We supply steering assemblies to a large maker of 1/10-scale radio-controlled cars, which reopens our prices every year. Its next car has a low body shell, and the servo we fit today stands too tall under it. We need a low-profile digital steering servo in a metal case, 10,000 a year.

The servo drops into an opening of 41 × 21 mm with a 0.5 mm chamfer round its edge and a 10 mm wide cable gap at the shaft end. Four M3 screws hold it on the usual 48 × 10 mm pattern, through rubber grommets. The horn has the common 25-tooth, 5.9 mm spline and an M3 screw; the link pulls on it at 20 mm. An overload spring in the linkage gives way at the servo's stall torque.

The receiver supplies 7.4 V and the position pulse on three 0.64 mm square pins at 2.54 mm pitch, supply in the middle. Its contacts carry 3.5 A. The cars run on dry, dusty tracks; water resistance is not asked for. Drivers change stripped gears themselves, with hand tools and no soldering.

| Need | Target or limit |
|---|---|
| Stall torque at 7.4 V | 1.18 N·m (12 kg·cm) |
| Torque held for good | 0.39 N·m |
| Speed with a bare horn | 760°/s |
| Driven travel | ±90° |
| Side load on the spline, at stall | 59 N |
| Power drawn at 7.4 V | 27 W at most |
| Free play at the horn | 1° at most |
| Height, underside to shaft tip | 34 mm at most |
| Mass with lead and plug | 60 g at most |
| Air temperature | −20 to 60 °C |
| Cost ex works | €40 at most |

The designer's answer:

**What the steering link asks**

1. **Stall sizes the load path.** The link's 59 N at 20 mm is the 1.18 N·m of the brief. The linkage spring keeps crash loads at that level, so gears, bearings and stops are sized for stall with the full side load on the spline.

2. **The contacts set the current.** They carry 3.5 A, which at 7.4 V is 26 W. The controller cuts each pulse there and falls back to 1.2 A after 0.5 s of stall. By a thermistor on the board it cuts back further at 105 °C.

**A motor and 307:1 under a low shell**

3. **A short coreless motor, Ø17 × 14.5, made to order.** A catalogue motor 17.8 long would lift everything above it by 3.3 mm, to 37.1 mm against the limit of 34. Even with no board under it, it would stand at 35.4. One of 11.5 would save 3 mm, but could not hold 0.39 N·m in hot air. The one of 14.5 is wound for 44,000 rpm and gives 5.6 mN·m at 3.7 A, so 5.3 mN·m at 3.5 A.

4. **The ratio has a narrow window.** With 74% efficiency, torque needs at least 1.18 / (0.0053 × 0.74) = 301. Turning only the gears, the motor should make 39,000 rpm, so speed allows at most 39,000 × 6 / 760 = 308. The train 53/9 × 50/12 × 50/12 × 33/11 gives 306.7.

5. **Four stages, not three.** With a last stage of 3:1, two others would need 10:1 each. A 9-tooth pinion of module 0.3 then wants a 91-tooth wheel, 27 mm across in a 21 mm opening.

6. **Two gear pins, not three.** Three compound gears in a row put 38.9 mm between motor and output axes, or 56 mm over the motor and the output wheel. So the first and third gears share a centre pin, and the second turns on a short pin above the motor. Motor and output axes are then 20.3 mm apart.

| Axis | Torque at stall | Force on its wheel's teeth | Speed |
|---|---|---|---|
| First gear | 0.028 N·m | 3.5 N | 6,620 rpm |
| Second gear | 0.11 N·m | 15 N | 1,590 rpm |
| Third gear | 0.42 N·m | 56 N | 381 rpm |
| Output | 1.18 N·m | 143 N | 127 rpm |

7. **Price picks the gear metals.** The first two wheels are lightly loaded and are aluminium 7075. The third wheel and the output gear see an estimated 450 and 375 MPa at the roots and 1,650 MPa on the flanks, too much for aluminium. Titanium would save about 3 g, but the servo should just keep the mass limit without it, so both are stainless 420 at 45 HRC, which yields at 1,250 and 2,100. Flank life has to be tested, also that of the aluminium second wheel at about 720 MPa.

8. **Hardened Ø2 pins carry the compound gears.** A 12-tooth pinion is 3.1 mm across its roots, which leaves no room for ball bearings. At stall both tooth forces on the third gear push the same way and bend the centre pin with about 410 N·mm: 410 / 0.785 = 520 MPa, which a 60 HRC roller stands, as it yields above 1,500.

9. **A bridge holds the short pin.** It stands over the motor pinion, with a window for the first wheel. The second wheel is hat-shaped and comes down over it. Motor and bridge centre in the same Ø6 hole, from opposite sides.

**The shaft, its stops and its sensor**

10. **Two ball bearings, 6.25 mm apart.** With the side load in the worst direction for each, the upper one carries 59 × 11.3 / 6.25 + 152 × 1.2 / 6.25 = 136 N, against a static rating of 215. The lower one carries 59 × 5.05 / 6.25 + 152 × 5.05 / 6.25 = 170 N, against 280. The lower bearing reaches 1.8 mm up into the output wheel, which saves that height.

11. **Stops in metal.** A lug on the gear meets two flats in the cover at ±100°. It presses with 194 N on 2.28 mm², or 85 MPa; the cover's 6061-T6 yields at about 275.

12. **A potentiometer reads the shaft directly.** A magnet and sensor chip would not wear, but need a second small board under the shaft and cost more. The potentiometer covers 220°, 10° beyond each stop. Its split blade springs into the gear's slot by 0.04 mm, so it adds no play.

**A case that locates the gears and cools the motor**

13. **Three pieces, 40.5 × 20.2 mm.** The middle has one deck: gears above, motor and potentiometer below. A loose gear plate in a deep tub would add a joint between the centres and interrupt the motor's heat path. The upper spigot alone locates the gear cover, with 0.04 mm of play; the pins slip into their seats.

14. **Milled, not die cast.** Pin and bearing seats need H7-class fits and 0.025 mm positions, so castings would be milled anyway, and 10,000 a year would have to pay for three dies.

**Board and lead**

15. **The board lies flat under the motor.** It is 0.8 mm thick. The motor's tabs are soldered into it, and adhesive fish paper insulates it from the motor's back. At the other end the lead's boot presses a tongue of the board onto a ledge. Three sensor wires are 27 mm long, so the board can be soldered outside the case.

**Making**

- Case pieces: aluminium 6061-T6, milled and anodised; inside corners are round, and all gear centres of a piece are cut in one set-up.
- First and second wheels: turned, broached, hobbed.
- Third wheel, second and third pinions: stainless 420, turned, hobbed, hardened; the wheel is also broached.
- Output gear: the same steel, turned, hobbed, spline shaved, hardened, bearing seats ground.
- First pinion: 42CrMo4 hobbed from tempered bar; with no quench its fast-running bore stays as reamed.
- Motor pinion and pin bushes: brass, turned; the pinion is hobbed.
- Pin bridge: 6061-T6, turned, then milled.
- Boot: TPE, moulded. Label and floor sheet: PET, die cut. Motor insulator: fish paper, die cut. Control board: FR4, four layers.
- Bought: motor, potentiometer, MR106 and 685 bearings, needle rollers as pins, screws, plug.

**Assembly and service**

1. Press pinions into wheels, the motor pinion onto its shaft, and bearings and bushes into their seats. Stick the insulator on the motor's back.
2. Set the centre pin; fit potentiometer and motor from below.
3. Fit the first gear, then the bridge with the two motor screws, then the short pin.
4. Fit the second gear, the output gear and the third gear, greased.
5. Lower the gear cover.
6. Thread the lead through the boot and glue it there, solder lead and sensor wires, seat the board, solder the motor tabs.
7. Stick the floor sheet in the bottom cover and close it with four M2 × 20 screws from below; calibrate and label.

For a gear change the four screws free the cover. The first gear also needs the bridge's two screws out.

**Check against the brief**

- Stall torque: 0.0053 × 306.7 × 0.74 = 1.20 N·m, in bursts of 0.5 s. To be tested; the margin is 2%. At 60 °C the winding resists 16% more: if 3.7 A is the motor's cold stall current, 3.2 A is left, for 1.10 N·m. Its maker must state the hot current; under 3.5 A the winding has to change.
- Lasting torque: not shown yet. 1.2 A gives 0.0018 × 306.7 × 0.74 = 0.41 N·m, but the heat is estimated. With a motor of 11.5, whose winding is 7.7 mm long, an estimated 50 K rise at 1.2 A would allow 0.39 N·m only up to 35 °C, for a controller rated to 85 °C. At 60 °C it would be 0.85 A, about 0.28 N·m. The winding of 10.7 mm rises by about 50 × 7.7 / 10.7 = 36 K, which makes 96 °C, and controller, motor and potentiometer are bought for 105 °C. The motor's maker has to confirm the rise. A stall burst adds about 16 K, so 112 °C, before the thermistor feels it: the winding needs a higher rating, or the controller shorter bursts when hot.
- Speed: 763°/s calculated, almost no margin. To be tested.
- Travel: met, ±90° with stops at ±100°.
- Side load: met; both bearings are within their static ratings.
- Power: met, 26 W.
- Free play: about 0.7° estimated, with 0.02 mm backlash in the last two stages. To be tested.
- Height: 33.8 mm as drawn with the shaft down, but missed at the worst. By ISO 2768-f, bottom cover, middle case and output gear can add 0.05 + 0.1 + 0.1 = 0.25 mm, over the 0.2 mm left. Lifted by its end float of 0.15 mm, the shaft can reach 33.8 + 0.25 + 0.15 = 34.2 mm, so its tip must still be made 0.2 mm shorter.
- Mass: to be weighed. The pieces add up to about 58 g, of which the motor's last 3 mm take 3 g and the deeper case for them 2 g. The lead's cores add about 1 g, which makes 59 g and leaves 1 g for the board's components, solder and grease.
- Temperature: grease and start at −20 °C to be tested. At the hot end the thermistor on the board enforces the limit: the controller cuts the current back at its rating, 105 °C. Without it, nothing would protect the board if the rise came out above 105 − 60 = 45 K.
- Opening: met, with 0.25 mm at each end; the boot, 6.8 mm wide, passes the 10 mm cable gap; the 0.3 mm fillet under the ears lies in the chamfer.
- Screws: met, with the ear holes on 48 × 10. On 49 × 10 each M3 screw would stand 0.5 mm off centre. It would clear the metal by only 0.2 mm on one side, and the grommet would be squeezed to that thickness there.
- Horn and receiver: met, with the 25-tooth spline, M3 thread and three-way plug.
- Gear change: met, without soldering. The output gear, changed with its lower bearing, and the three compound gears are changed singly. The motor pinion cannot be, as it is pressed on the shaft of the soldered motor. So motor, board, lead and potentiometer are sold as one spare, soldered and calibrated, which goes in with screws alone; the 27 mm sensor wires let the motor hang outside while the potentiometer is screwed in.
- Cost: not costed; the €40 stays open until the parts are quoted, the special motor first. Steel instead of titanium, the potentiometer, stock rollers and bearings, and no casting dies serve it.

Weak spots: the motor is a special, which weakens us in price talks. Both bearings are open and nothing seals the shaft, so dust life needs a track test. If grit gets in, the shaft needs a seal or a shielded upper bearing, 0.5 mm wider. There is no holding brake.

design.py (build123d, millimetres) builds the pieces and their assembly, and ends with product, the parts list, where each made piece names the folder of its shop programs. Its other words: bodies: what moves as one, the first standing still; joins: how the copies of a body hold; joints: a tree, each at 0 in the pose drawn; stops: copies that meet at the end of a range; couples: gears, screws, belts and cables; cables: drawn only; order: each copy with the way it comes from, and how far; show: about six seconds of the product at work; yearly: how many are made in a year; spec: the ratings, loads, sizes and flows of such a product; drives: what moves each axis; tolerances: datums, sizes and fits that matter, by piece. Part 1 of 2:

FILE: design.py
"""Low-profile digital steering servo, 12 kg cm at 7.4 V, in a milled aluminium case."""

import math
from typing import NamedTuple

from build123d import *


# ---- Case. Heights are counted from the underside of the bottom cover.
CASE_L, CASE_W, CASE_R = 40.5, 20.2, 1.3
LOWER_SEAM, UPPER_SEAM, SHOULDER_Z = 4.6, 20.5, 27.4
EDGE_BREAK = 0.15
EAR_SPAN, EAR_T, EAR_FILLET = 54, 2.3, 0.3
MOUNT_X, MOUNT_Y, MOUNT_D, MOUNT_SLOT = 48, 10, 4.4, 2.6  # the mount of a standard-size servo, with grommets
PLATEAU_R, PLATEAU_END, PLATEAU_CORNER, PLATEAU_Z = 9.2, -19.7, 1.0, 28.6
STEP_END, STEP_H = -16.9, 0.4
TOP_Z = PLATEAU_Z + STEP_H
BOSS_D, BOSS_Z, BOSS_CHAMFER = 12, 29.5, 0.3
CROWN_D, CROWN_Z, SHAFT_HOLE_D = 10, 29.9, 6.2
LABEL_L, LABEL_W, LABEL_R, LABEL_T, LABEL_X = 15, 14.5, 1.2, 0.15, -6.7

# ---- Axes, all on the long centre plane
OUTPUT_X = 10.75
LAST_CENTRES, TRAIN_CENTRES = 11, 9.3
CENTRE_X = OUTPUT_X - LAST_CENTRES
MOTOR_X = CENTRE_X - TRAIN_CENTRES
TRAVEL, OVERTRAVEL = 90, 10  # driven each way from neutral, and free beyond that up to the stops

# ---- Fits
PRESS, LIGHT_PRESS, SLIP, PILOT, RUNNING = 0.02, 0.01, 0.01, 0.02, 0.03  # on diameter
CLOSE_RUNNING = 0.025  # the two slow gears, whose play shows at the horn
LEAD_IN, END_FLOAT, POSITION = 0.3, 0.15, 0.025
AS_HARDENED = [-0.012, 0.012]  # limits of the press fits that are hardened and not ground

# ---- Joints of the case
SPIGOT_W, SPIGOT_R, SPIGOT_H = 18.6, 1.6, 0.8
UPPER_SPIGOT_L, LOWER_SPIGOT_L = 39.9, 38.9
UPPER_PLAY, LOWER_PLAY, RECESS_DEPTH = 0.04, 0.15, 0.9
SCREW_X, SCREW_Y = 35.5, 15.2  # four M2 x 20 from below
SCREW_D, SCREW_L, SCREW_HOLE_D, SCREW_HEAD_D, SCREW_HEAD_H = 2, 20, 2.2, 3.8, 2
SCREW_SEAT_D, SCREW_SEAT_Z = 4, 3.3
SCREW_THREAD_Z, SCREW_DRILL_D, SCREW_DRILL_Z = 24, 1.6, 24.6
SMALL_SCREW_D, SMALL_HOLE_D = 1.6, 1.8
MOTOR_SCREW_L, MOTOR_SCREW_HEAD_D, MOTOR_SCREW_HEAD_H = 5, 3, 1  # ISO 7046

# ---- Rooms inside the case
FLOOR_T, LEDGE_Z, LEDGE_W = 0.6, 1.2, 1.2  # the ledge lies only under the cable end of the board
ROOM_R, SENSOR_ROOM_W, END_WALL = 8.6, 18.2, 1.5
TRAY_POST_R, TRAY_CORNER, POST_R, ROOM_CORNER = 2.6, 1.6, 2.1, 2.1
MOTOR_BORE_D, MOTOR_WALL = 17.2, 1.0
POT_SEAT_Z, MOTOR_SEAT_Z, DECK_Z = 16.1, 16.8, 18.5
FIRST_WHEEL_ROOM_R = 8.4
THRUST_D, THRUST_H = 3.6, 0.2
JOURNAL_SHOULDER_D, JOURNAL_BORE_D = 6.4, 3.3
GEAR_ROOM_R, OUTPUT_ROOM_R, CEILING_R, BEARING_WAY_R = 8.3, 8.7, 8, 5.4
WELL_R = OUTPUT_ROOM_R  # as wide as the cover's room round the output wheel, which runs above the well
STOP_WAY_R, STOP_CORNER = 8.3, 1.3
STOP_FACE_Z, CEILING_Z, BUSH_FLOOR_Z = 24.7, 26.7, 28.4
ROOF_Z, ROOF_POCKET_R, SPINE_W, ROOF_CORNER = 28.2, 7.8, 5.4, 1.6  # two pockets lighten the roof, beside the rib that carries the bushes
RING_RELIEF, UPPER_RELIEF_D, LOWER_RELIEF_D = 0.2, 8.4, 9.6  # keeps the inner rings free


# ---- Gears: 53/9 x 50/12 x 50/12 x 33/11 = 306.7 : 1
class Gear(NamedTuple):
    module: float
    teeth: int
    shift: float
    backlash: float = 0.0

    @property
    def tip_d(self):
        return self.module * (self.teeth + 2 + 2 * self.shift)

    @property
    def root_d(self):
        return self.module * (self.teeth - 2.5 + 2 * self.shift)

    def half_tooth(self, radius):
        """Half the angle that a tooth takes up at this radius, in degrees."""
        alpha, pitch_r = math.radians(PRESSURE_ANGLE), self.module * self.teeth / 2
        thickness = self.module * (math.pi / 2 + 2 * self.shift * math.tan(alpha)) - self.backlash
        local = math.acos(min(1, pitch_r * math.cos(alpha) / radius))
        return math.degrees(thickness / (2 * pitch_r) + math.tan(alpha) - alpha - math.tan(local) + local)


PRESSURE_ANGLE, BACKLASH, CLOSE_BACKLASH = 20, 0.04, 0.02  # it comes off the wheels; close in the last two stages, for 0.7 degrees of play at the horn
MOTOR_PINION, FIRST_WHEEL = Gear(0.3, 9, 0.4), Gear(0.3, 53, -0.4, BACKLASH)
FIRST_PINION, SECOND_WHEEL = Gear(0.3, 12, 0.45), Gear(0.3, 50, -0.45, BACKLASH)
SECOND_PINION, THIRD_WHEEL = FIRST_PINION, SECOND_WHEEL._replace(backlash=CLOSE_BACKLASH)
THIRD_PINION, OUTPUT_WHEEL = Gear(0.5, 11, 0.4), Gear(0.5, 33, -0.4, CLOSE_BACKLASH)


class Pinion(NamedTuple):
    """A pinion whose teeth are turned down to a stub at one end, where the wheel is pressed on; a thrust collar follows."""

    gear: Gear
    face: float
    stub_d: float
    stub_l: float
    socket_d: float  # between the teeth of the wheel's hole, which end above the pinion's root fillets
    collar_d: float
    collar_l: float
    bore: float

    @property
    def length(self):
        return self.face + self.stub_l + self.collar_l


PIN_D = 2
FIRST = Pinion(FIRST_PINION, 1.6, 3.9, 0.8, 3.5, 3, 0.1, PIN_D + RUNNING)
SECOND = Pinion(SECOND_PINION, 2.0, 3.9, 1.3, 3.5, 3, 0.1, PIN_D + CLOSE_RUNNING)
THIRD = Pinion(THIRD_PINION, 3.4, 5.8, 1.6, 5.2, 4.4, 0.1, PIN_D + CLOSE_RUNNING + PRESS / 4)  # its steel wheel closes the bore by a quarter of the press
HAT_RIM_T, HAT_D, HAT_ROOM_D, HAT_H = 1.0, 8.8, 7.2, 4.4  # the second wheel covers the pin bridge
MOTOR_PINION_L, MOTOR_PINION_Z = 1.8, 18.2
FIRST_Z = DECK_Z + THRUST_H
THIRD_Z = FIRST_Z + FIRST.length
BRIDGE_TOP_Z = 22.9
HAT_Z = BRIDGE_TOP_Z + SECOND.collar_l + SECOND.stub_l - HAT_H

# ---- Bearings, pins and bushes
UPPER_BEARING, LOWER_BEARING = (6, 10, 2.5), (5, 11, 3)  # MR106 and 685, both open: bore, outside, width
UPPER_BEARING_Z = 26.5
# Each gear pin is trapped between a blind seat and the cover. It slips in at both ends, so it leans to meet its bush, and the spigot alone locates the cover.
CENTRE_PIN_L, SHORT_PIN_L, PIN_TOP_Z = 11, 7, 28.1
PIN_SEAT_D, CENTRE_SEAT_Z, SHORT_SEAT_Z = PIN_D + SLIP, PIN_TOP_Z - CENTRE_PIN_L, PIN_TOP_Z - SHORT_PIN_L
BUSH_D, BUSH_L, BUSH_FLANGE_D = 3.5, 1.5, 4.6
BUSH_FLANGE_T = CEILING_Z - END_FLOAT - THIRD_Z - THIRD.length
BUSH_BORE = PIN_SEAT_D + PRESS / 2  # the bore closes by half of the press

# ---- Output gear. Its heights are counted from the underside of its skirt, from which the lower bearing reaches up into the wheel.
OUTPUT_Z, SKIRT_D, SKIRT_H, OUTPUT_FACE = 20, 12.8, 1.2, 3
WHEEL_TOP, HUB_TOP = SKIRT_H + OUTPUT_FACE, UPPER_BEARING_Z - END_FLOAT - OUTPUT_Z
HUB_D, UNDERCUT_D, UNDERCUT_W = 6.4, 5.8, 0.5
STOP_LUG_R, STOP_LUG_W, STOP_LUG_TOP, STOP_LUG_FILLET = 7, 2.4, 6.1, 2.1  # its flat sides meet the stops, with 85 MPa at stall
NECK_D, NECK_FROM, NECK_W, JOURNAL_TAPER = 5, 9, 0.8, 0.4  # run-out for the spline
OUTPUT_L = 13.8
SPLINE_TEETH, SPLINE_D, SPLINE_ROOT_D, SPLINE_LAND, SPLINE_CHAMFER = 25, 5.9, 5.2, 0.1, 0.5  # 25T servo spline
HORN_SCREW_D, HORN_SINK_D = 3, 3.5
HORN_THREAD_L, HORN_DRILL_D, HORN_DRILL_L = 5.5, 2.5, 6.5
DRIVE_SLOT_L, DRIVE_SLOT_W, DRIVE_SLOT_TOP = 4.4, 1.76, 5.6  # in line with the stop lug; the potentiometer's split blade springs into it by 0.04

# ---- Pin bridge. Its heights are counted from the deck.
BRIDGE_D, BRIDGE_FLANGE_D, BRIDGE_FLANGE_T, BRIDGE_SPIGOT_H = 6.6, 16, 1.1, 0.8
BRIDGE_ROOM_D, BRIDGE_ROOM_H, BRIDGE_WINDOW_H, BRIDGE_SINK_D = 4.2, 1.8, 1.4, 3.7
BRIDGE_H, BRIDGE_SEAT_H = BRIDGE_TOP_Z - DECK_Z, SHORT_SEAT_Z - DECK_Z
MOTOR_SCREW_Z = DECK_Z + BRIDGE_FLANGE_T + MOTOR_SCREW_HEAD_H - (BRIDGE_SINK_D - SMALL_SCREW_D) / 2

# ---- Motor, counted from its front face
MOTOR_D, MOTOR_L, MOTOR_BOSS_D, MOTOR_BOSS_H = 17, 14.5, 6, 0.8
MOTOR_SHAFT_D, MOTOR_SCREW_PITCH, MOTOR_THREAD_L = 1, 11, 2.8
MOTOR_FRONT_T, MOTOR_BACK_T, MOTOR_CAN_T, MAGNET_D, WINDING_T, AIR_GAP = 2.2, 1.2, 0.8, 13.4, 0.6, 0.2
MOTOR_PINION_BORE = MOTOR_SHAFT_D - LIGHT_PRESS
TAB_PITCH, TAB_W, TAB_T, TAB_L = 9, 1, 0.3, 1.3  # they stand in the moulded brush cap

# ---- Potentiometer, counted from its seat
POT_SIZE, POT_H, POT_PLATE_T, POT_EAR_D, POT_SCREW_PITCH = 9.4, 4.5, 0.8, 3.4, 12.8
POT_BOSS_D, POT_BOSS_H, POT_PILOT_D, POT_PILOT_H = 5, 1, 5.05, 1.2
POT_SHAFT_D, POT_BLADE_T, POT_BLADE_L, POT_SLIT_W, POT_SHAFT_L = 3, 1.8, 2.6, 0.4, 9.1
LUG_PITCH, LUG_L, LUG_W, LUG_T, LUG_Z = 2, 1.2, 0.9, 0.3, -3.6

# ---- Control board and its insulators. It is stuck to the motor's back by the one and clears the other on the floor; the boot grips its tongue.
BOARD_T, BOARD_GAP, BOARD_BACK = 0.8, 0.3, -14.5
BOARD_TOP_Z = LEDGE_Z + BOARD_T
TONGUE_X, TONGUE_W, TONGUE_CORNER = 17.6, 4.6, 0.5
INSULATOR_T, INSULATOR_HOLE_D = MOTOR_SEAT_Z - MOTOR_L - BOARD_TOP_Z, 1.5
TAB_HOLE_D, LEAD_HOLE_D, WIRE_HOLE_D = 1.4, 1.0, 0.6
LEAD_PAD_X, LEAD_PAD_PITCH = 13.6, 2.2
WIRE_PAD_X, WIRE_PAD_PITCH, WIRE_D = 1, 1.5, 0.6
WIRE_BEND, WIRE_LOOP_X = 1.9, 10.1  # 27 long, so that the board is soldered and lifted off outside the case
SHEET_T, SHEET_GAP = 0.1, 0.3

# ---- Boot, counted from the end face of the case
BOOT_Z = 4.3
BOOT_FLANGE, BOOT_FLANGE_T, BOOT_BLEND = (6.8, 3.8, 0.8), 0.8, 0.6  # width, height, corner
BOOT_ROOT, BOOT_TIP, BOOT_L = (5.7, 3.1, 0.6), (5.2, 3.0, 1.4), 5.3
NOTCH_W, NOTCH_H, BOOT_SQUEEZE = 5.6, 2.8, 0.3  # the case halves squeeze the neck onto the lead
BOOT_COLLAR, BOOT_COLLAR_T = (6.8, 4.8, 0.4), 1
BOOT_COLLAR_DROP, FORK_SQUEEZE = 0.5, 0.2  # the collar ends in a fork, which sets the board square and presses its tongue on the ledge

# ---- Lead and JR-type plug: three sockets at 2.54 for 0.64 square pins, counted from its rear face
CORE_D = 1.4
PLUG_L, PLUG_W, PLUG_T, PLUG_PITCH, PLUG_KEY = 13.4, 7.8, 2.6, 2.54, 0.4
GRIP_L, GRIP_W, GRIP_T = 4, 8.3, 3.2
WINDOW_X, WINDOW_L, WINDOW_DEPTH = 7.1, 1.7, 1.3
LATCH_ROOT, LATCH_W, LATCH_T, SLIT_DEPTH = 3.1, 1.55, 0.45, 0.6
CAVITY, MOUTH, NOSE_T = 1.7, 1.1, 0.7
SOCKET_L, SOCKET_WALL, CRIMP_FROM, CRIMP_H = 6.1, 0.3, 1.5, 1.1
PLUG_AT, PLUG_HEADING, PLUG_ROLL = (42.9, -37.5, 4.25), -116, -121
# the red core between boot and plug: x, y, z, and how far the flat lead has twisted there
LEAD_WAY = [(28.5, 0.1, 4.3, 32), (32.2, 0.5, 4.4, 66), (36.5, 0.8, 4.5, 82), (42.3, -0.1, 4.6, 90), (47.8, -2.8, 4.5, 95), (52.5, -6.3, 4.4, 98), (55.4, -10, 4.3, 102),
            (56.3, -14.3, 4.2, 104), (54.7, -18.2, 4.2, 106), (51.2, -20.6, 4.2, 108), (47.2, -22.6, 4.2, 112), (44.6, -25.6, 4.2, 116), (43.8, -30, 4.2, 120)]

BASE = (Align.CENTER, Align.CENTER, Align.MIN)
HANG = (Align.CENTER, Align.CENTER, Align.MAX)
CASE_SCREWS = [(sx * SCREW_X / 2, sy * SCREW_Y / 2) for sx, sy in ((1, 1), (-1, 1), (-1, -1), (1, -1))]
MOUNT_HOLES = [(sx * MOUNT_X / 2, sy * MOUNT_Y / 2) for sx, sy in ((1, 1), (-1, 1), (-1, -1), (1, -1))]
MOTOR_SCREWS = [(MOTOR_X, side * MOTOR_SCREW_PITCH / 2) for side in (1, -1)]
POT_SCREWS = [(OUTPUT_X, side * POT_SCREW_PITCH / 2) for side in (1, -1)]
GEAR_PINS = [(CENTRE_X, 0), (MOTOR_X, 0)]
MOTOR_TABS = [(MOTOR_X, side * TAB_PITCH / 2) for side in (1, -1)]
LEAD_PADS = [(LEAD_PAD_X, k * LEAD_PAD_PITCH) for k in (-1, 0, 1)]
WIRE_PADS = [(WIRE_PAD_X, k * WIRE_PAD_PITCH) for k in (-1, 0, 1)]


def level(z):
    return Plane.XY.offset(z)


def polar(radius, angle):
    return radius * math.cos(math.radians(angle)), radius * math.sin(math.radians(angle))


def drill_point(d):
    """Height of the cone that a 118 degree drill leaves."""
    return d / 2 / math.tan(math.radians(59))


# ---- Outlines


def case_outline(z=0):
    with BuildSketch(level(z)) as outline:
        RectangleRounded(CASE_L, CASE_W, CASE_R)
    return outline.sketch


def ear_outline(z=0):
    with BuildSketch(level(z)) as outline:
        RectangleRounded(EAR_SPAN, CASE_W, CASE_R)
        with Locations(*MOUNT_HOLES):
            Circle(MOUNT_D / 2, mode=Mode.SUBTRACT)
        with GridLocations(EAR_SPAN, MOUNT_Y, 2, 2):
            Rectangle(EAR_SPAN - MOUNT_X, MOUNT_SLOT, mode=Mode.SUBTRACT)
    return outline.sketch


def spigot_outline(length, play=0, z=0):
    with BuildSketch(level(z)) as outline:
        RectangleRounded(length + play, SPIGOT_W + play, SPIGOT_R)
    return outline.sketch


def plateau_outline(end, corner=0, z=0):
    with BuildSketch(level(z)) as outline:
        with Locations((OUTPUT_X, 0)):
            Circle(PLATEAU_R)
            Rectangle(OUTPUT_X - end, 2 * PLATEAU_R, align=(Align.MAX, Align.CENTER))
        if corner:
            fillet(outline.vertices().group_by(Axis.X)[0], corner)
    return outline.sketch


def tray_outline(inset=0, z=0, ledge=0):
    """The room in the bottom cover, round at the motor end and waisted by the screw posts at the cable end."""
    half, end = ROOM_R - inset, CASE_L / 2 - END_WALL - ledge - inset
    with BuildSketch(level(z)) as outline:
        with Locations((MOTOR_X, 0)):
            Circle(half)
            Rectangle(end - MOTOR_X, 2 * half, align=(Align.MIN, Align.CENTER))
        with Locations(*CASE_SCREWS[::3]):
            Circle(TRAY_POST_R + inset, mode=Mode.SUBTRACT)
        fillet([v for v in outline.vertices() if v.X > OUTPUT_X], TRAY_CORNER)
    return outline.sketch


def sensor_room_outline(z=0):
    """The room in the middle case beside the motor's wall."""
    with BuildSketch(level(z)) as outline:
        with Locations((MOTOR_X, 0)):
            Rectangle(CASE_L / 2 - END_WALL - MOTOR_X, SENSOR_ROOM_W, align=(Align.MIN, Align.CENTER))
            Circle(MOTOR_BORE_D / 2 + MOTOR_WALL, mode=Mode.SUBTRACT)
        with Locations(*CASE_SCREWS[::3]):
            Circle(POST_R, mode=Mode.SUBTRACT)
        fillet([v for v in outline.vertices() if abs(v.Y) > ROOM_R / 2], ROOM_CORNER)
    return outline.sketch


def well_outline(z=0):
    with BuildSketch(level(z)) as outline:
        SlotCenterPoint(((MOTOR_X + OUTPUT_X) / 2, 0), (OUTPUT_X, 0), 2 * WELL_R)
    return outline.sketch


def journal_shoulder_outline(z=0):
    """The shoulder under the lower bearing, cut back for the first wheel."""
    with BuildSketch(level(z)) as outline:
        with Locations((OUTPUT_X, 0)):
            Circle(JOURNAL_SHOULDER_D / 2)
        with Locations((CENTRE_X, 0)):
            Circle(FIRST_WHEEL_ROOM_R, mode=Mode.SUBTRACT)
    return outline.sketch


def gear_room_outline(z=0):
    with BuildSketch(level(z)) as outline:
        SlotCenterPoint(((MOTOR_X + OUTPUT_X) / 2, 0), (OUTPUT_X, 0), 2 * GEAR_ROOM_R)
        with Locations((OUTPUT_X, 0)):
            Circle(OUTPUT_ROOM_R)
    return outline.sketch


def ceiling_outline(z=0):
    """The deeper part of the gear room. The flat ends of the fan round the shaft are the stops."""
    stop = TRAVEL + OVERTRAVEL
    with BuildSketch(level(z)) as outline:
        with Locations((OUTPUT_X, 0)):
            Polygon((0, 0), *(polar(2 * STOP_WAY_R, stop * k / 2) for k in (-2, -1, 0, 1, 2)), align=None)
            for angle in (-stop, stop):
                Rectangle(2 * STOP_WAY_R, STOP_LUG_W, rotation=angle, align=(Align.MIN, Align.CENTER))
            Circle(STOP_WAY_R, mode=Mode.INTERSECT)
            fillet(outline.vertices().group_by(Axis.X)[0], STOP_CORNER)
            Circle(BEARING_WAY_R)
        SlotCenterPoint(((MOTOR_X + CENTRE_X) / 2, 0), (CENTRE_X, 0), 2 * CEILING_R)
    return outline.sketch


def roof_pockets(z=0):
    with BuildSketch(level(z)) as outline:
        SlotCenterPoint(((MOTOR_X + CENTRE_X) / 2, 0), (CENTRE_X, 0), 2 * ROOF_POCKET_R)
        Rectangle(CASE_L, SPINE_W, mode=Mode.SUBTRACT)
        fillet([v for v in outline.vertices() if abs(v.Y) < SPINE_W], ROOF_CORNER)
    return outline.sketch


def stop_lug_outline(z=0):
    """The hub of the output gear with its lug."""
    with BuildSketch(level(z)) as outline:
        Rectangle(2 * STOP_LUG_R, STOP_LUG_W, align=(Align.MIN, Align.CENTER))
        Circle(STOP_LUG_R, mode=Mode.INTERSECT)
        Circle(HUB_D / 2)
        fillet([v for v in outline.vertices() if v.X < HUB_D / 2 and abs(v.Y) > STOP_LUG_W / 4], STOP_LUG_FILLET)
    return outline.sketch


def drive_slot_outline(z=0):
    with BuildSketch(level(z)) as outline:
        SlotOverall(DRIVE_SLOT_L, DRIVE_SLOT_W)
    return outline.sketch


def board_outline(z=0):
    with BuildSketch(level(z)) as outline:
        add(tray_outline(BOARD_GAP))
        with Locations((BOARD_BACK, 0)):
            Rectangle(CASE_W, CASE_W, align=(Align.MAX, Align.CENTER), mode=Mode.SUBTRACT)
        with Locations((TONGUE_X + CASE_W / 2, 0)), GridLocations(0, TONGUE_W + CASE_W, 1, 2):
            RectangleRounded(CASE_W, CASE_W, TONGUE_CORNER, mode=Mode.SUBTRACT)
    return outline.sketch


def label_outline():
    with BuildSketch() as outline:
        RectangleRounded(LABEL_L, LABEL_W, LABEL_R)
    return outline.sketch


def teeth_outline(gear, z=0):
    """Involute teeth, the first of them on +x."""
    root, tip, pitch = gear.root_d / 2, gear.tip_d / 2, 360 / gear.teeth
    start = max(root, gear.module * gear.teeth / 2 * math.cos(math.radians(PRESSURE_ANGLE)))
    radii = [start + (tip - start) * (k / 4) ** 1.5 for k in range(5)]
    foot, edges = gear.half_tooth(start), []
    for middle in (k * pitch for k in range(gear.teeth)):
        rise, fall = ([polar(r, middle + side * gear.half_tooth(r)) for r in radii] for side in (-1, 1))
        edges += [Edge.make_spline([Vector(p) for p in flank]) for flank in (rise, fall)]
        edges.append(Edge.make_three_point_arc(rise[-1], polar(tip, middle), fall[-1]))
        edges.append(Edge.make_three_point_arc(*(polar(root, middle + a) for a in (foot, pitch / 2, pitch - foot))))
        if start > root:
            edges += [Edge.make_line(polar(root, middle + side * foot), polar(start, middle + side * foot)) for side in (-1, 1)]
    with BuildSketch(level(z)) as outline:
        make_face(edges)
    return outline.sketch


def stub_socket(pinion):
    """The toothed hole that takes a pinion's stub: round and tight on the tips, true to the flanks, clear of the fillets at the roots."""
    with BuildSketch() as outline:
        add(teeth_outline(pinion.gear))
        Circle((pinion.stub_d - PRESS) / 2, mode=Mode.INTERSECT)
        Circle(pinion.socket_d / 2)
    return outline.sketch


def spline_corners():
    pitch, land = 360 / SPLINE_TEETH, math.degrees(SPLINE_LAND / SPLINE_D)
    tooth = [(SPLINE_ROOT_D, land - pitch / 2), (SPLINE_D, -land), (SPLINE_D, land), (SPLINE_ROOT_D, pitch / 2 - land)]
    return [polar(d / 2, k * pitch + angle) for k in range(SPLINE_TEETH) for d, angle in tooth]


def turned(points):
    """Half section of a round piece, from (diameter, height) pairs."""
    with BuildSketch(Plane.XZ) as section:
        Polygon(*[(d / 2, z) for d, z in points], align=None)
    return section.sketch


def mouth(d, size, way):
    """The cone that chamfers a bore at z = 0; way is 1 where the bore runs upward, -1 where it runs downward."""
    with BuildPart() as cone:
        revolve(turned([(0, 0), (d + 2 * size, 0), (d, way * size), (0, way * size)]), Axis.Z)
    return cone.part


# ---- Case


def make_bottom_cover():
    with BuildPart() as cover:
        extrude(case_outline(), LOWER_SEAM)
        chamfer(cover.edges().group_by(Axis.Z)[0], EDGE_BREAK)
        extrude(spigot_outline(LOWER_SPIGOT_L, z=LOWER_SEAM), SPIGOT_H)
        chamfer(cover.edges().group_by(Axis.Z)[-1], LEAD_IN)
        extrude(tray_outline(z=LEDGE_Z), LOWER_SEAM, mode=Mode.SUBTRACT)
        extrude(tray_outline(z=FLOOR_T, ledge=LEDGE_W), LEDGE_Z, mode=Mode.SUBTRACT)
        with Locations((CASE_L / 2, 0, BOOT_Z - NOTCH_H / 2)):  # notch for the boot
            Box(4 * END_WALL, NOTCH_W, NOTCH_H, align=BASE, mode=Mode.SUBTRACT)
        with Locations(*CASE_SCREWS):
            Cylinder(SCREW_HOLE_D / 2, UPPER_SEAM, align=BASE, mode=Mode.SUBTRACT)
            Cylinder(SCREW_SEAT_D / 2, SCREW_SEAT_Z, align=BASE, mode=Mode.SUBTRACT)
    return cover.part


def make_middle_case():
    bore, _, width = LOWER_BEARING
    ear_z = UPPER_SEAM - EAR_T
    with BuildPart() as case:
        # body and ears, with a fillet under each ear
        extrude(case_outline(LOWER_SEAM), ear_z - LOWER_SEAM)
        with Locations((0, 0, ear_z)):
            Box(EAR_SPAN + 2, CASE_W + 2, EAR_T, align=BASE)
        fillet([e for e in case.edges().filter_by_position(Axis.Z, ear_z - 0.01, ear_z + 0.01) if abs(e.center().Y) <= CASE_W / 2 + 0.01 and abs(e.center().X) < MOUNT_X / 2], EAR_FILLET)
        extrude(ear_outline(), UPPER_SEAM, mode=Mode.INTERSECT)
        chamfer(case.edges().group_by(Axis.Z)[-1], EDGE_BREAK)
        # from above: recess for the gear cover, gear well, thrust face and bearing journal
        extrude(spigot_outline(UPPER_SPIGOT_L, UPPER_PLAY, UPPER_SEAM), -RECESS_DEPTH, mode=Mode.SUBTRACT)
        extrude(well_outline(DECK_Z), UPPER_SEAM, mode=Mode.SUBTRACT)
        with Locations((CENTRE_X, 0, DECK_Z)):
            Cylinder(THRUST_D / 2, THRUST_H, align=BASE)
        extrude(journal_shoulder_outline(DECK_Z), OUTPUT_Z - DECK_Z)
        with Locations((OUTPUT_X, 0, OUTPUT_Z)):
            Cylinder((bore - SLIP) / 2, width - 0.1, align=BASE)
        chamfer(case.edges().group_by(Axis.Z)[-1], LEAD_IN)
        with Locations((CENTRE_X, 0, FIRST_Z)):  # blind seat of the centre pin
            Cylinder(PIN_SEAT_D / 2, FIRST_Z - CENTRE_SEAT_Z, align=HANG, mode=Mode.SUBTRACT)
            add(mouth(PIN_SEAT_D, EDGE_BREAK, -1), mode=Mode.SUBTRACT)
        # from below: recess for the bottom cover, motor bore, sensor room and notch for the boot
        extrude(spigot_outline(LOWER_SPIGOT_L, LOWER_PLAY, LOWER_SEAM), RECESS_DEPTH, mode=Mode.SUBTRACT)
        extrude(sensor_room_outline(), POT_SEAT_Z, mode=Mode.SUBTRACT)
        with Locations((MOTOR_X, 0)):
            Cylinder(MOTOR_BORE_D / 2, MOTOR_SEAT_Z, align=BASE, mode=Mode.SUBTRACT)
            Cylinder(MOTOR_BOSS_D / 2, DECK_Z, align=BASE, mode=Mode.SUBTRACT)
        with Locations((OUTPUT_X, 0)):
            Cylinder(POT_PILOT_D / 2, POT_SEAT_Z + POT_PILOT_H, align=BASE, mode=Mode.SUBTRACT)
            Cylinder(JOURNAL_BORE_D / 2, SHOULDER_Z, align=BASE, mode=Mode.SUBTRACT)
        for x, z, d in ((MOTOR_X, LOWER_SEAM + RECESS_DEPTH, MOTOR_BORE_D), (MOTOR_X, MOTOR_SEAT_Z, MOTOR_BOSS_D), (OUTPUT_X, POT_SEAT_Z, POT_PILOT_D)):
            with Locations((x, 0, z)):
                add(mouth(d, LEAD_IN, 1), mode=Mode.SUBTRACT)
        with Locations((CASE_L / 2, 0, BOOT_Z)):
            Box(4 * END_WALL, NOTCH_W, NOTCH_H, mode=Mode.SUBTRACT)
        # screw holes
        for places, d in ((CASE_SCREWS, SCREW_HOLE_D), (MOTOR_SCREWS, SMALL_HOLE_D), (POT_SCREWS, SMALL_SCREW_D)):
            with Locations(*places):
                Cylinder(d / 2, UPPER_SEAM, align=BASE, mode=Mode.SUBTRACT)
    return case.part


def make_gear_cover():
    _, outside, width = UPPER_BEARING
    seat_z = UPPER_BEARING_Z + width
    with BuildPart() as cover:
        # outside: wall, plateau, chamfered step and the two rings round the shaft
        extrude(case_outline(UPPER_SEAM), SHOULDER_Z - UPPER_SEAM)
        chamfer(cover.edges().group_by(Axis.Z)[-1], EDGE_BREAK)
        extrude(plateau_outline(PLATEAU_END, PLATEAU_CORNER, SHOULDER_Z), PLATEAU_Z - SHOULDER_Z)
        chamfer(cover.edges().group_by(Axis.Z)[-1], EDGE_BREAK)
        extrude(plateau_outline(STEP_END, z=SHOULDER_Z), PLATEAU_Z - SHOULDER_Z)
        extrude(plateau_outline(STEP_END, z=PLATEAU_Z), STEP_H, taper=45)
        with Locations((OUTPUT_X, 0, TOP_Z)):
            Cylinder(BOSS_D / 2, BOSS_Z - TOP_Z, align=BASE)
            chamfer(cover.edges().group_by(Axis.Z)[-1], BOSS_CHAMFER)
            Cylinder(CROWN_D / 2, CROWN_Z - TOP_Z, align=BASE)
        # inside: spigot, gear room with its stops, bearing seat, bush seats and threads
        extrude(spigot_outline(UPPER_SPIGOT_L, z=UPPER_SEAM), -SPIGOT_H)
        chamfer(cover.edges().group_by(Axis.Z)[0], LEAD_IN)
        extrude(gear_room_outline(), STOP_FACE_Z, mode=Mode.SUBTRACT)
        extrude(ceiling_outline(), CEILING_Z, mode=Mode.SUBTRACT)
        extrude(roof_pockets(), ROOF_Z, dir=(0, 0, 1), mode=Mode.SUBTRACT)
        with Locations((OUTPUT_X, 0)):
            Cylinder((outside - LIGHT_PRESS) / 2, seat_z, align=BASE, mode=Mode.SUBTRACT)
            Cylinder(UPPER_RELIEF_D / 2, seat_z + RING_RELIEF, align=BASE, mode=Mode.SUBTRACT)
            Cylinder(SHAFT_HOLE_D / 2, CROWN_Z, align=BASE, mode=Mode.SUBTRACT)
        with Locations(*GEAR_PINS):
            Cylinder(BUSH_D / 2, BUSH_FLOOR_Z, align=BASE, mode=Mode.SUBTRACT)
        for x, d, size in ((OUTPUT_X, outside - LIGHT_PRESS, LEAD_IN), (CENTRE_X, BUSH_D, EDGE_BREAK), (MOTOR_X, BUSH_D, EDGE_BREAK)):
            with Locations((x, 0, CEILING_Z)):
                add(mouth(d, size, 1), mode=Mode.SUBTRACT)
        with Locations(*CASE_SCREWS):
            Cylinder(SCREW_D / 2, SCREW_THREAD_Z, align=BASE, mode=Mode.SUBTRACT)
            Cylinder(SCREW_DRILL_D / 2, SCREW_DRILL_Z, align=BASE, mode=Mode.SUBTRACT)
            with Locations((0, 0, SCREW_DRILL_Z)):
                Cone(SCREW_DRILL_D / 2, 0, drill_point(SCREW_DRILL_D), align=BASE, mode=Mode.SUBTRACT)
    return cover.part


def make_label():
    with BuildPart() as label:
        extrude(label_outline(), LABEL_T)
    return label.part


def make_insulating_sheet():
    with BuildPart() as sheet:
        extrude(tray_outline(SHEET_GAP, ledge=LEDGE_W), SHEET_T)
    return sheet.part


def make_motor_insulator():
    with BuildPart() as disc:
        Cylinder(MOTOR_D / 2, INSULATOR_T, align=BASE)
        with GridLocations(0, TAB_PITCH, 1, 2):
            Hole(INSULATOR_HOLE_D / 2)
    return disc.part


def make_cable_boot(bore=True):
    with BuildPart() as boot:
        # flange, the blend from it into the nose, and the nose
        for x, section in ((0, BOOT_FLANGE), (BOOT_FLANGE_T, BOOT_FLANGE), (BOOT_FLANGE_T + BOOT_BLEND, BOOT_ROOT), (BOOT_L, BOOT_TIP)):
            with BuildSketch(Plane.YZ.offset(x)):
                RectangleRounded(*section)
        loft(ruled=True)
        fillet(boot.edges().filter_by_position(Axis.X, BOOT_FLANGE_T - 0.01, BOOT_FLANGE_T + 0.01), BOOT_BLEND)
        # neck, and the collar with its fork
        with BuildSketch(Plane.YZ):
            Rectangle(NOTCH_W + BOOT_SQUEEZE, NOTCH_H + BOOT_SQUEEZE)
        extrude(amount=-END_WALL)
        with BuildSketch(Plane.YZ.offset(-END_WALL)):
            with Locations((0, -BOOT_COLLAR_DROP)):
                RectangleRounded(*BOOT_COLLAR)
            with Locations((0, BOARD_TOP_Z - FORK_SQUEEZE - BOOT_Z)):
                Rectangle(TONGUE_W, BOARD_T, align=(Align.CENTER, Align.MAX), mode=Mode.SUBTRACT)
        extrude(amount=-BOOT_COLLAR_T)
        if bore:
            with BuildSketch(Plane.YZ):
                SlotOverall(3 * CORE_D, CORE_D)
            extrude(amount=BOOT_L, both=True, mode=Mode.SUBTRACT)
    return boot.part


# ---- Gear train


def make_motor_pinion():
    with BuildPart() as pinion:
        extrude(teeth_outline(MOTOR_PINION), MOTOR_PINION_L)
        Hole(MOTOR_PINION_BORE / 2)
    return pinion.part


def pinion_body(pinion):
    """The collar stands on z = 0; the stub and the full teeth follow."""
    shoulder = pinion.collar_l + pinion.stub_l
    with BuildPart() as body:
        extrude(teeth_outline(pinion.gear, pinion.collar_l), pinion.stub_l + pinion.face)
        outside = pinion.gear.tip_d + 1
        revolve(turned([(pinion.stub_d - 2 * EDGE_BREAK, pinion.collar_l), (outside, 0), (outside, shoulder), (pinion.stub_d, shoulder), (pinion.stub_d, pinion.collar_l + EDGE_BREAK)]),
                Axis.Z, mode=Mode.SUBTRACT)
        Cylinder(pinion.collar_d / 2, pinion.collar_l, align=BASE)
        Cylinder(pinion.bore / 2, pinion.length, align=BASE, mode=Mode.SUBTRACT)
        for z, way in ((0, 1), (pinion.length, -1)):
            with Locations((0, 0, z)):
                add(mouth(pinion.bore, EDGE_BREAK, way), mode=Mode.SUBTRACT)
    return body.part


def flat_wheel(gear, pinion):
    with BuildPart() as wheel:
        extrude(teeth_outline(gear), pinion.stub_l)
        extrude(stub_socket(pinion), pinion.stub_l, mode=Mode.SUBTRACT)
    return wheel.part


def make_first_pinion():
    return pinion_body(FIRST)


def make_second_pinion():
    return pinion_body(SECOND)


def make_third_pinion():
    return pinion_body(THIRD)


def make_first_wheel():
    return flat_wheel(FIRST_WHEEL, FIRST)


def make_third_wheel():
    return flat_wheel(THIRD_WHEEL, THIRD)


def make_second_wheel():
    with BuildPart() as wheel:
        extrude(teeth_outline(SECOND_WHEEL), HAT_RIM_T)
        Cylinder(HAT_D / 2, HAT_H, align=BASE)
        Cylinder(HAT_ROOM_D / 2, HAT_H - SECOND.stub_l, align=BASE, mode=Mode.SUBTRACT)
        extrude(stub_socket(SECOND), HAT_H, mode=Mode.SUBTRACT)
    return wheel.part


def make_output_gear():
    journal_d, spline_from = UPPER_BEARING[0] - SLIP, NECK_FROM + NECK_W
    _, seat_d, seat_h = LOWER_BEARING
    with BuildPart() as gear:
        # spline with its chamfered tip
        with BuildSketch(level(spline_from)):
            Polygon(*spline_corners(), align=None)
        extrude(amount=OUTPUT_L - spline_from)
        tip_d, over = SPLINE_D - 2 * SPLINE_CHAMFER, 2 * SPLINE_CHAMFER
        revolve(turned([(tip_d, OUTPUT_L), (tip_d + 2 * over, OUTPUT_L - over), (tip_d + 2 * over, OUTPUT_L)]), Axis.Z, mode=Mode.SUBTRACT)
        # neck, journal, hub with its stop lug, wheel and skirt
        revolve(turned([(0, STOP_LUG_TOP), (HUB_D, STOP_LUG_TOP), (HUB_D, HUB_TOP), (UNDERCUT_D, HUB_TOP), (UNDERCUT_D, HUB_TOP + UNDERCUT_W), (journal_d, HUB_TOP + UNDERCUT_W),
                        (journal_d, NECK_FROM - JOURNAL_TAPER), (SPLINE_D, NECK_FROM), (NECK_D, NECK_FROM), (NECK_D, spline_from), (0, spline_from)]), Axis.Z)
        extrude(stop_lug_outline(WHEEL_TOP), STOP_LUG_TOP - WHEEL_TOP)
        extrude(teeth_outline(OUTPUT_WHEEL, SKIRT_H), OUTPUT_FACE)
        Cylinder(SKIRT_D / 2, SKIRT_H, align=BASE)
        # from below: seat of the lower bearing, and slot for the potentiometer with its lead-in
        seat_d, relief_h = seat_d - LIGHT_PRESS, seat_h + RING_RELIEF
        revolve(turned([(0, 0), (seat_d + 2 * LEAD_IN, 0), (seat_d, LEAD_IN), (seat_d, seat_h), (LOWER_RELIEF_D, seat_h), (LOWER_RELIEF_D, relief_h), (0, relief_h)]),
                Axis.Z, mode=Mode.SUBTRACT)
        extrude(drive_slot_outline(), DRIVE_SLOT_TOP, mode=Mode.SUBTRACT)
        chamfer(gear.faces().filter_by(Plane.XY).filter_by_position(Axis.Z, relief_h - 0.01, relief_h + 0.01)[0].inner_wires()[0].edges(), LEAD_IN)
        # from above: M3 thread for the horn's screw
        thread_z, drill_z = OUTPUT_L - HORN_THREAD_L, OUTPUT_L - HORN_DRILL_L
        revolve(turned([(0, OUTPUT_L), (HORN_SINK_D, OUTPUT_L), (HORN_SCREW_D, OUTPUT_L - (HORN_SINK_D - HORN_SCREW_D) / 2), (HORN_SCREW_D, thread_z), (HORN_DRILL_D, thread_z),
                        (HORN_DRILL_D, drill_z), (0, drill_z - drill_point(HORN_DRILL_D))]), Axis.Z, mode=Mode.SUBTRACT)
    return gear.part


def make_pin_bridge():
    spigot_d = MOTOR_BOSS_D - PILOT
    with BuildPart() as bridge:
        revolve(turned([(BRIDGE_ROOM_D, -BRIDGE_SPIGOT_H), (spigot_d - 2 * LEAD_IN, -BRIDGE_SPIGOT_H), (spigot_d, LEAD_IN - BRIDGE_SPIGOT_H), (spigot_d, 0), (BRIDGE_FLANGE_D, 0),
                        (BRIDGE_FLANGE_D, BRIDGE_FLANGE_T), (BRIDGE_D, BRIDGE_FLANGE_T), (BRIDGE_D, BRIDGE_H - LEAD_IN), (BRIDGE_D - 2 * LEAD_IN, BRIDGE_H),
                        (PIN_SEAT_D + 2 * LEAD_IN, BRIDGE_H), (PIN_SEAT_D, BRIDGE_H - LEAD_IN), (PIN_SEAT_D, BRIDGE_SEAT_H), (0, BRIDGE_SEAT_H),
                        (0, BRIDGE_ROOM_H), (BRIDGE_ROOM_D, BRIDGE_ROOM_H)]), Axis.Z)
        with Locations((TRAIN_CENTRES, 0, BRIDGE_WINDOW_H)):  # window through which the first wheel meets the motor pinion
            Cylinder(FIRST_WHEEL_ROOM_R, BRIDGE_H, align=HANG, mode=Mode.SUBTRACT)
        with Locations(*[(0, y, BRIDGE_FLANGE_T) for _, y in MOTOR_SCREWS]):
            CounterSinkHole(SMALL_HOLE_D / 2, BRIDGE_SINK_D / 2, BRIDGE_FLANGE_T, 90)
    return bridge.part


def make_pin_bush():
    d, bore = BUSH_D + PRESS, BUSH_BORE
    with BuildPart() as bush:
        revolve(turned([(bore + 2 * LEAD_IN, -BUSH_FLANGE_T), (BUSH_FLANGE_D, -BUSH_FLANGE_T), (BUSH_FLANGE_D, 0), (d, 0), (d, BUSH_L - LEAD_IN), (d - 2 * LEAD_IN, BUSH_L),
                        (bore, BUSH_L), (bore, LEAD_IN - BUSH_FLANGE_T)]), Axis.Z)
    return bush.part


def make_control_board():
    with BuildPart() as board:
        extrude(board_outline(), BOARD_T)
        for places, d in ((MOTOR_TABS, TAB_HOLE_D), (LEAD_PADS, LEAD_HOLE_D), (WIRE_PADS, WIRE_HOLE_D)):
            with Locations(*places):
                Cylinder(d / 2, BOARD_T, align=BASE, mode=Mode.SUBTRACT)
    return board.part


# ---- Bought parts


def make_motor_stator():
    room_d = MOTOR_D - 2 * MOTOR_CAN_T
    back = MOTOR_BACK_T - MOTOR_L
    with BuildPart() as stator:
        Cylinder(MOTOR_D / 2, MOTOR_L, align=HANG)
        chamfer(stator.edges().filter_by(GeomType.CIRCLE), 0.3)
        Cylinder((MOTOR_BOSS_D - PILOT) / 2, MOTOR_BOSS_H, align=BASE)
        # the air gap between can and magnet, in which the winding turns
        cup_top = back + WINDING_T + 2 * AIR_GAP
        revolve(turned([(0, back), (room_d, back), (room_d, -MOTOR_FRONT_T), (MAGNET_D, -MOTOR_FRONT_T), (MAGNET_D, cup_top), (0, cup_top)]), Axis.Z, mode=Mode.SUBTRACT)
        with Locations((0, 0, back)):
            Cylinder((MOTOR_SHAFT_D + RUNNING) / 2, MOTOR_L, align=BASE, mode=Mode.SUBTRACT)
        with GridLocations(0, MOTOR_SCREW_PITCH, 1, 2):
            Cylinder(SMALL_SCREW_D / 2, MOTOR_THREAD_L, align=HANG, mode=Mode.SUBTRACT)
        with Locations(*[(0, y, -MOTOR_L) for _, y in MOTOR_TABS]):
            Box(TAB_W, TAB_T, TAB_L, align=HANG)
    return stator.part


def make_motor_rotor():
    inner = MAGNET_D + 2 * AIR_GAP
    outer, bottom, top = inner + 2 * WINDING_T, MOTOR_BACK_T - MOTOR_L + AIR_GAP, -MOTOR_FRONT_T - AIR_GAP
    tip = MOTOR_PINION_Z + MOTOR_PINION_L - MOTOR_SEAT_Z
    with BuildPart() as rotor:
        revolve(turned([(0, bottom), (outer, bottom), (outer, top), (inner, top), (inner, bottom + WINDING_T), (MOTOR_SHAFT_D, bottom + WINDING_T), (MOTOR_SHAFT_D, tip), (0, tip)]), Axis.Z)
    return rotor.part


def make_potentiometer_body():
    with BuildPart() as body:
        with BuildSketch():
            RectangleRounded(POT_SIZE, POT_SIZE, 2)
        extrude(amount=-POT_H)
        with BuildSketch():
            SlotCenterToCenter(POT_SCREW_PITCH, POT_EAR_D, rotation=90)
            with GridLocations(0, POT_SCREW_PITCH, 1, 2):
                Circle(SMALL_HOLE_D / 2, mode=Mode.SUBTRACT)
        extrude(amount=-POT_PLATE_T)
        Cylinder(POT_BOSS_D / 2, POT_BOSS_H, align=BASE)
        Cylinder((POT_SHAFT_D + RUNNING) / 2, POT_H, mode=Mode.SUBTRACT)
        with Locations(*[(-POT_SIZE / 2, k * LUG_PITCH, LUG_Z) for k in (-1, 0, 1)]):
            Box(2 * LUG_L, LUG_W, LUG_T)
    return body.part

def make_potentiometer_shaft():
    with BuildPart() as shaft:
        with Locations((0, 0, POT_SHAFT_L)):
            Cylinder(POT_SHAFT_D / 2, POT_SHAFT_L + POT_H / 2, align=HANG)
            with GridLocations(0, POT_BLADE_T + POT_SHAFT_D, 1, 2):
                Box(POT_SHAFT_D, POT_SHAFT_D, POT_BLADE_L, align=HANG, mode=Mode.SUBTRACT)
            chamfer(shaft.edges().group_by(Axis.Z)[-1], LEAD_IN)
            Box(POT_SHAFT_D, POT_SLIT_W, POT_BLADE_L, align=HANG, mode=Mode.SUBTRACT)
    return shaft.part


def bearing_ring(size, outer):
    bore, outside, width = size
    race = bore + (outside - bore) / 4
    with BuildPart() as ring:
        if outer:
            land, sunk = outside - (outside - bore) / 4, 0.2
            revolve(turned([(race + RUNNING, sunk), (land, sunk), (land, 0), (outside, 0), (outside, width), (land, width), (land, width - sunk), (race + RUNNING, width - sunk)]), Axis.Z)
        else:
            revolve(turned([(bore, 0), (race, 0), (race, width), (bore, width)]), Axis.Z)
        chamfer([e for e in ring.edges().filter_by(GeomType.CIRCLE) if abs(2 * e.radius - (outside if outer else bore)) < 0.001], 0.1)
    return ring.part


def make_upper_bearing_outer_ring():
    return bearing_ring(UPPER_BEARING, True)


def make_upper_bearing_inner_ring():
    return bearing_ring(UPPER_BEARING, False)


def make_lower_bearing_outer_ring():
    return bearing_ring(LOWER_BEARING, True)


def make_lower_bearing_inner_ring():
    return bearing_ring(LOWER_BEARING, False)


def roller(length):
    with BuildPart() as pin:
        Cylinder(PIN_D / 2, length, align=BASE)
        chamfer(pin.edges().filter_by(GeomType.CIRCLE), PIN_D / 10)
    return pin.part


def make_centre_pin():
    return roller(CENTRE_PIN_L)


def make_short_pin():
    return roller(SHORT_PIN_L)


def cross_recess(z):
    with BuildSketch(level(z)) as cross:
        Rectangle(1.6, 0.4)
        Rectangle(0.4, 1.6)
    return cross.sketch


def make_case_screw():
    with BuildPart() as screw:
        Cylinder(SCREW_HEAD_D / 2, SCREW_HEAD_H, align=BASE)
        Cylinder(SCREW_D / 2, SCREW_L, align=HANG)
        chamfer(screw.edges().group_by(Axis.Z)[0] + screw.edges().group_by(Axis.Z)[-1], 0.2)
        with BuildSketch(level(SCREW_HEAD_H)):
            RegularPolygon(0.75, 6, major_radius=False)
        extrude(amount=-1.1, mode=Mode.SUBTRACT)
    return screw.part


def make_motor_screw_thread_lock():
    land = MOTOR_SCREW_HEAD_H - (MOTOR_SCREW_HEAD_D - SMALL_SCREW_D) / 2
    with BuildPart() as screw:
        revolve(turned([(0, 0), (MOTOR_SCREW_HEAD_D, 0), (MOTOR_SCREW_HEAD_D, -land), (SMALL_SCREW_D, -MOTOR_SCREW_HEAD_H), (SMALL_SCREW_D, -MOTOR_SCREW_L), (0, -MOTOR_SCREW_L)]), Axis.Z)
        chamfer(screw.edges().group_by(Axis.Z)[0], 0.2)
        extrude(cross_recess(0), -0.55, mode=Mode.SUBTRACT)
    return screw.part


def make_potentiometer_screw_thread_lock():
    with BuildPart() as screw:
        Cylinder(1.6, 1.3, align=BASE)
        fillet(screw.edges().group_by(Axis.Z)[-1], 0.6)
        Cylinder(SMALL_SCREW_D / 2, 3, align=HANG)
        chamfer(screw.edges().group_by(Axis.Z)[0], 0.2)
        extrude(cross_recess(1.3), -0.7, mode=Mode.SUBTRACT)
    return screw.part


def make_plug_housing():
    """The nose points along +x, and the latches lie on +z."""
    ways, top = [k * PLUG_PITCH for k in (-1, 0, 1)], PLUG_T / 2
    along, from_top = (Align.MIN, Align.CENTER, Align.CENTER), (Align.MIN, Align.CENTER, Align.MAX)
    with BuildPart() as housing:
        Box(PLUG_L, PLUG_W, PLUG_T, align=along)
        chamfer(housing.edges().filter_by(Axis.X).group_by(Axis.Z)[0], PLUG_KEY)
        with Locations((0, 0, top)):
            Box(GRIP_L, GRIP_W, GRIP_T, align=from_top)
        with Locations(*[(0, y, 0) for y in ways]):
            Box(PLUG_L - NOSE_T, CAVITY, CAVITY, align=along, mode=Mode.SUBTRACT)
            Box(PLUG_L, MOUTH, MOUTH, align=along, mode=Mode.SUBTRACT)
        # the window across the contacts, and the slits that free the three latches
        with BuildSketch(Plane.XZ):
            with Locations((WINDOW_X, top)):
                RectangleRounded(WINDOW_L, 2 * WINDOW_DEPTH, 0.6)
        extrude(amount=GRIP_W, both=True, mode=Mode.SUBTRACT)
        with BuildSketch(level(top)):
            with Locations((LATCH_ROOT, 0)):
                Rectangle(WINDOW_X - LATCH_ROOT, PLUG_W, align=(Align.MIN, Align.CENTER))
                with GridLocations(0, PLUG_PITCH, 1, 3):
                    Rectangle(WINDOW_X - LATCH_ROOT, LATCH_W, align=(Align.MIN, Align.CENTER), mode=Mode.SUBTRACT)
        extrude(amount=-SLIT_DEPTH, mode=Mode.SUBTRACT)
        with Locations(*[(WINDOW_X - WINDOW_L / 2 - 2 * LATCH_T, y, top) for y in ways]):  # each latch's barb
            Box(2 * LATCH_T, LATCH_W, 2 * LATCH_T, align=from_top)
    return housing.part


def make_socket_contact():
    size, nose = CAVITY - 0.04, PLUG_L - NOSE_T
    toward_rear = (Align.MAX, Align.CENTER, Align.CENTER)
    with BuildPart() as contact:
        with Locations((nose, 0, 0)):
            Box(SOCKET_L, size, size, align=toward_rear)
            fillet(contact.edges().filter_by(Axis.X), SOCKET_WALL)
            Box(SOCKET_L - 1, size - 2 * SOCKET_WALL, size - 2 * SOCKET_WALL, align=toward_rear, mode=Mode.SUBTRACT)
        with Locations((CRIMP_FROM, 0, -size / 2)):
            Box(nose - SOCKET_L - CRIMP_FROM, size - 2 * SOCKET_WALL, CRIMP_H, align=(Align.MIN, Align.CENTER, Align.MIN))
    return contact.part


# ---- Places


def meshed(pinion, wheel, wheel_turn, side):
    """The turn of a pinion that lies in direction side from its wheel, with its teeth in the wheel's gaps."""
    return (side + 180 + 180 / pinion.teeth - (wheel_turn - side) * wheel.teeth / pinion.teeth) % (360 / pinion.teeth)


THIRD_TURN = meshed(THIRD_PINION, OUTPUT_WHEEL, 0, 180)
SECOND_TURN = meshed(SECOND_PINION, THIRD_WHEEL, THIRD_TURN, 180)
FIRST_TURN = meshed(FIRST_PINION, SECOND_WHEEL, SECOND_TURN, 0)
ROTOR_TURN = meshed(MOTOR_PINION, FIRST_WHEEL, FIRST_TURN, 180)
PLUG_PLACE = Pos(PLUG_AT) * Rot(0, 0, PLUG_HEADING) * Rot(PLUG_ROLL, 0, 0)
UPSIDE_DOWN = Rot(180, 0, 0)


def lead_core(k):
    """The way of one core (-1 brown, 0 red, 1 orange) from its pad through the boot to its contact."""
    way = [Vector(CASE_L / 2 + BOOT_L, 0, BOOT_Z), *(Vector(p[:3]) for p in LEAD_WAY), Vector(PLUG_AT)]
    inside = [(Vector(*LEAD_PADS[k + 1], BOARD_TOP_Z), Vector(1, 0, 1.1)),
              *((Vector(CASE_L / 2 + x, k * CORE_D, BOOT_Z), Vector(1, 0, 0)) for x in (-END_WALL - BOOT_COLLAR_T, BOOT_L / 3, BOOT_L))]
    plug = [((PLUG_PLACE * Pos(x, k * PLUG_PITCH, 0)).position, Plane(PLUG_PLACE).x_dir) for x in (-0.5, CRIMP_FROM)]
    core = [inside[-1][0]]
    for before, here, after, (*_, twist) in zip(way, way[1:], way[2:], LEAD_WAY):
        left = Vector(0, 0, 1).cross(after - before).normalized()
        core.append(here + left.rotate(Axis((0, 0, 0), after - before), -twist) * k * CORE_D)
    outside = [(here, after - before) for before, here, after in zip(core, core[1:], core[2:] + [plug[0][0]])]
    return [["case", list(point), list(heading.normalized())] for point, heading in inside + outside + plug]


def sensor_wire(k):
    """The way of one wire from the potentiometer's lug, in a loop under the potentiometer, to its pad."""
    lug_x, lug_z, (pad_x, pad_y) = OUTPUT_X - POT_SIZE / 2 - LUG_L, POT_SEAT_Z + LUG_Z, WIRE_PADS[k + 1]
    upper, lower, y = lug_z - WIRE_BEND, BOARD_TOP_Z + WIRE_BEND, k * LUG_PITCH
    down, out, back = [0, 0, -1], [1, 0, 0], [-1, 0, 0]
    way = [([lug_x, y, lug_z], down), ([lug_x + WIRE_BEND, y, upper], out), ([WIRE_LOOP_X, y, upper], out), ([WIRE_LOOP_X + (upper - lower) / 2, y, (upper + lower) / 2], down),
           ([WIRE_LOOP_X, y, lower], back), ([pad_x + WIRE_BEND, pad_y, lower], back), ([pad_x, pad_y, BOARD_TOP_Z], down)]
    return [["case", point, heading] for point, heading in way]


if __name__ == "__main__":
    bush, contact = make_pin_bush(), make_socket_contact()
    case_screw, motor_screw, potentiometer_screw = make_case_screw(), make_motor_screw_thread_lock(), make_potentiometer_screw_thread_lock()
    assembly = Compound(children=[
        Pos(0, 0, 0) * make_middle_case(),  # Middle case-1
        Pos(0, 0, 0) * make_gear_cover(),  # Gear cover-1
        Pos(0, 0, 0) * make_bottom_cover(),  # Bottom cover-1
        Pos(LABEL_X, 0, TOP_Z) * make_label(),  # Label-1
        Pos(0, 0, FLOOR_T) * make_insulating_sheet(),  # Insulating sheet-1
        Pos(CASE_L / 2, 0, BOOT_Z) * make_cable_boot(),  # Cable boot-1
        *[Pos(x, y, SCREW_SEAT_Z) * UPSIDE_DOWN * case_screw for x, y in CASE_SCREWS],  # Case screw
        Pos(MOTOR_X, 0, MOTOR_SEAT_Z) * make_motor_stator(),  # Motor stator-1
        Pos(MOTOR_X, 0, MOTOR_SEAT_Z) * make_motor_rotor(),  # Motor rotor-1
        Pos(MOTOR_X, 0, MOTOR_PINION_Z) * Rot(0, 0, ROTOR_TURN) * make_motor_pinion(),  # Motor pinion-1
        Pos(MOTOR_X, 0, DECK_Z) * make_pin_bridge(),  # Pin bridge-1
        *[Pos(x, y, MOTOR_SCREW_Z) * motor_screw for x, y in MOTOR_SCREWS],  # Motor screw, thread lock
        Pos(CENTRE_X, 0, CENTRE_SEAT_Z) * make_centre_pin(),  # Centre pin-1
        Pos(MOTOR_X, 0, SHORT_SEAT_Z) * make_short_pin(),  # Short pin-1
        *[Pos(x, y, CEILING_Z) * bush for x, y in GEAR_PINS],  # Pin bush
        Pos(CENTRE_X, 0, FIRST_Z) * Rot(0, 0, FIRST_TURN) * make_first_pinion(),  # First pinion-1
        Pos(CENTRE_X, 0, FIRST_Z + FIRST.collar_l) * Rot(0, 0, FIRST_TURN) * make_first_wheel(),  # First wheel-1
        Pos(MOTOR_X, 0, BRIDGE_TOP_Z) * Rot(0, 0, SECOND_TURN) * make_second_pinion(),  # Second pinion-1
        Pos(MOTOR_X, 0, HAT_Z) * Rot(0, 0, SECOND_TURN) * make_second_wheel(),  # Second wheel-1
        Pos(CENTRE_X, 0, THIRD_Z + THIRD.length) * Rot(0, 0, THIRD_TURN) * UPSIDE_DOWN * make_third_pinion(),  # Third pinion-1
        Pos(CENTRE_X, 0, THIRD_Z + THIRD.face) * Rot(0, 0, THIRD_TURN) * make_third_wheel(),  # Third wheel-1
        Pos(OUTPUT_X, 0, OUTPUT_Z) * make_output_gear(),  # Output gear-1
        Pos(OUTPUT_X, 0, UPPER_BEARING_Z) * make_upper_bearing_outer_ring(),  # Upper bearing outer ring-1
        Pos(OUTPUT_X, 0, UPPER_BEARING_Z) * make_upper_bearing_inner_ring(),  # Upper bearing inner ring-1
        Pos(OUTPUT_X, 0, OUTPUT_Z) * make_lower_bearing_outer_ring(),  # Lower bearing outer ring-1
        Pos(OUTPUT_X, 0, OUTPUT_Z) * make_lower_bearing_inner_ring(),  # Lower bearing inner ring-1
        Pos(OUTPUT_X, 0, POT_SEAT_Z) * make_potentiometer_body(),  # Potentiometer body-1
        Pos(OUTPUT_X, 0, POT_SEAT_Z) * make_potentiometer_shaft(),  # Potentiometer shaft-1
        *[Pos(x, y, POT_SEAT_Z - POT_PLATE_T) * UPSIDE_DOWN * potentiometer_screw for x, y in POT_SCREWS],  # Potentiometer screw, thread lock
        Pos(MOTOR_X, 0, BOARD_TOP_Z) * make_motor_insulator(),  # Motor insulator-1
        Pos(0, 0, LEDGE_Z) * make_control_board(),  # Control board-1
        PLUG_PLACE * make_plug_housing(),  # Plug housing-1
        *[PLUG_PLACE * Pos(0, k * PLUG_PITCH, 0) * contact for k in (-1, 0, 1)],  # Socket contact
    ])

# the motor is a short one, made to order for low servos
MOTOR = "coreless DC motor 17 x 14.5, 7.4 V, 44000 rpm, 5.6 mN m at 3.7 A, rated to 105 C"
POTENTIOMETER = "servo potentiometer 5 kOhm linear, 220 degrees, split blade, rated to 105 C"
PLUG = "JR servo plug, 3 ways at 2.54, gold crimp contacts, 3.5 A"
MR106, OPEN_685 = "ball bearing MR106 6 x 10 x 2.5", "ball bearing 685 open 5 x 11 x 3"
UP, DOWN = [0, 0, 1], [0, 0, -1]
BLACK, RED = "#1c1c1e anodised aluminium", "#cf3550 anodised aluminium"


def hard_pin(length):
    return {"bought": f"needle roller {PIN_D} x {length}, hardened 60 HRC and ground", "finish": "steel", "material": "bearing steel 100Cr6", "grams": round(0.0245 * length, 2)}


def upright(name, moves, x, z, **more):
    return {"name": name, "type": "hinge", "on": "case", "moves": moves, "at": [x, 0, z], "axis": UP, **more}


def stage(follows, drive, pinion, wheel, between):
    return {"follows": follows, "drive": drive, "ratio": -wheel.teeth / pinion.teeth, "between": between}
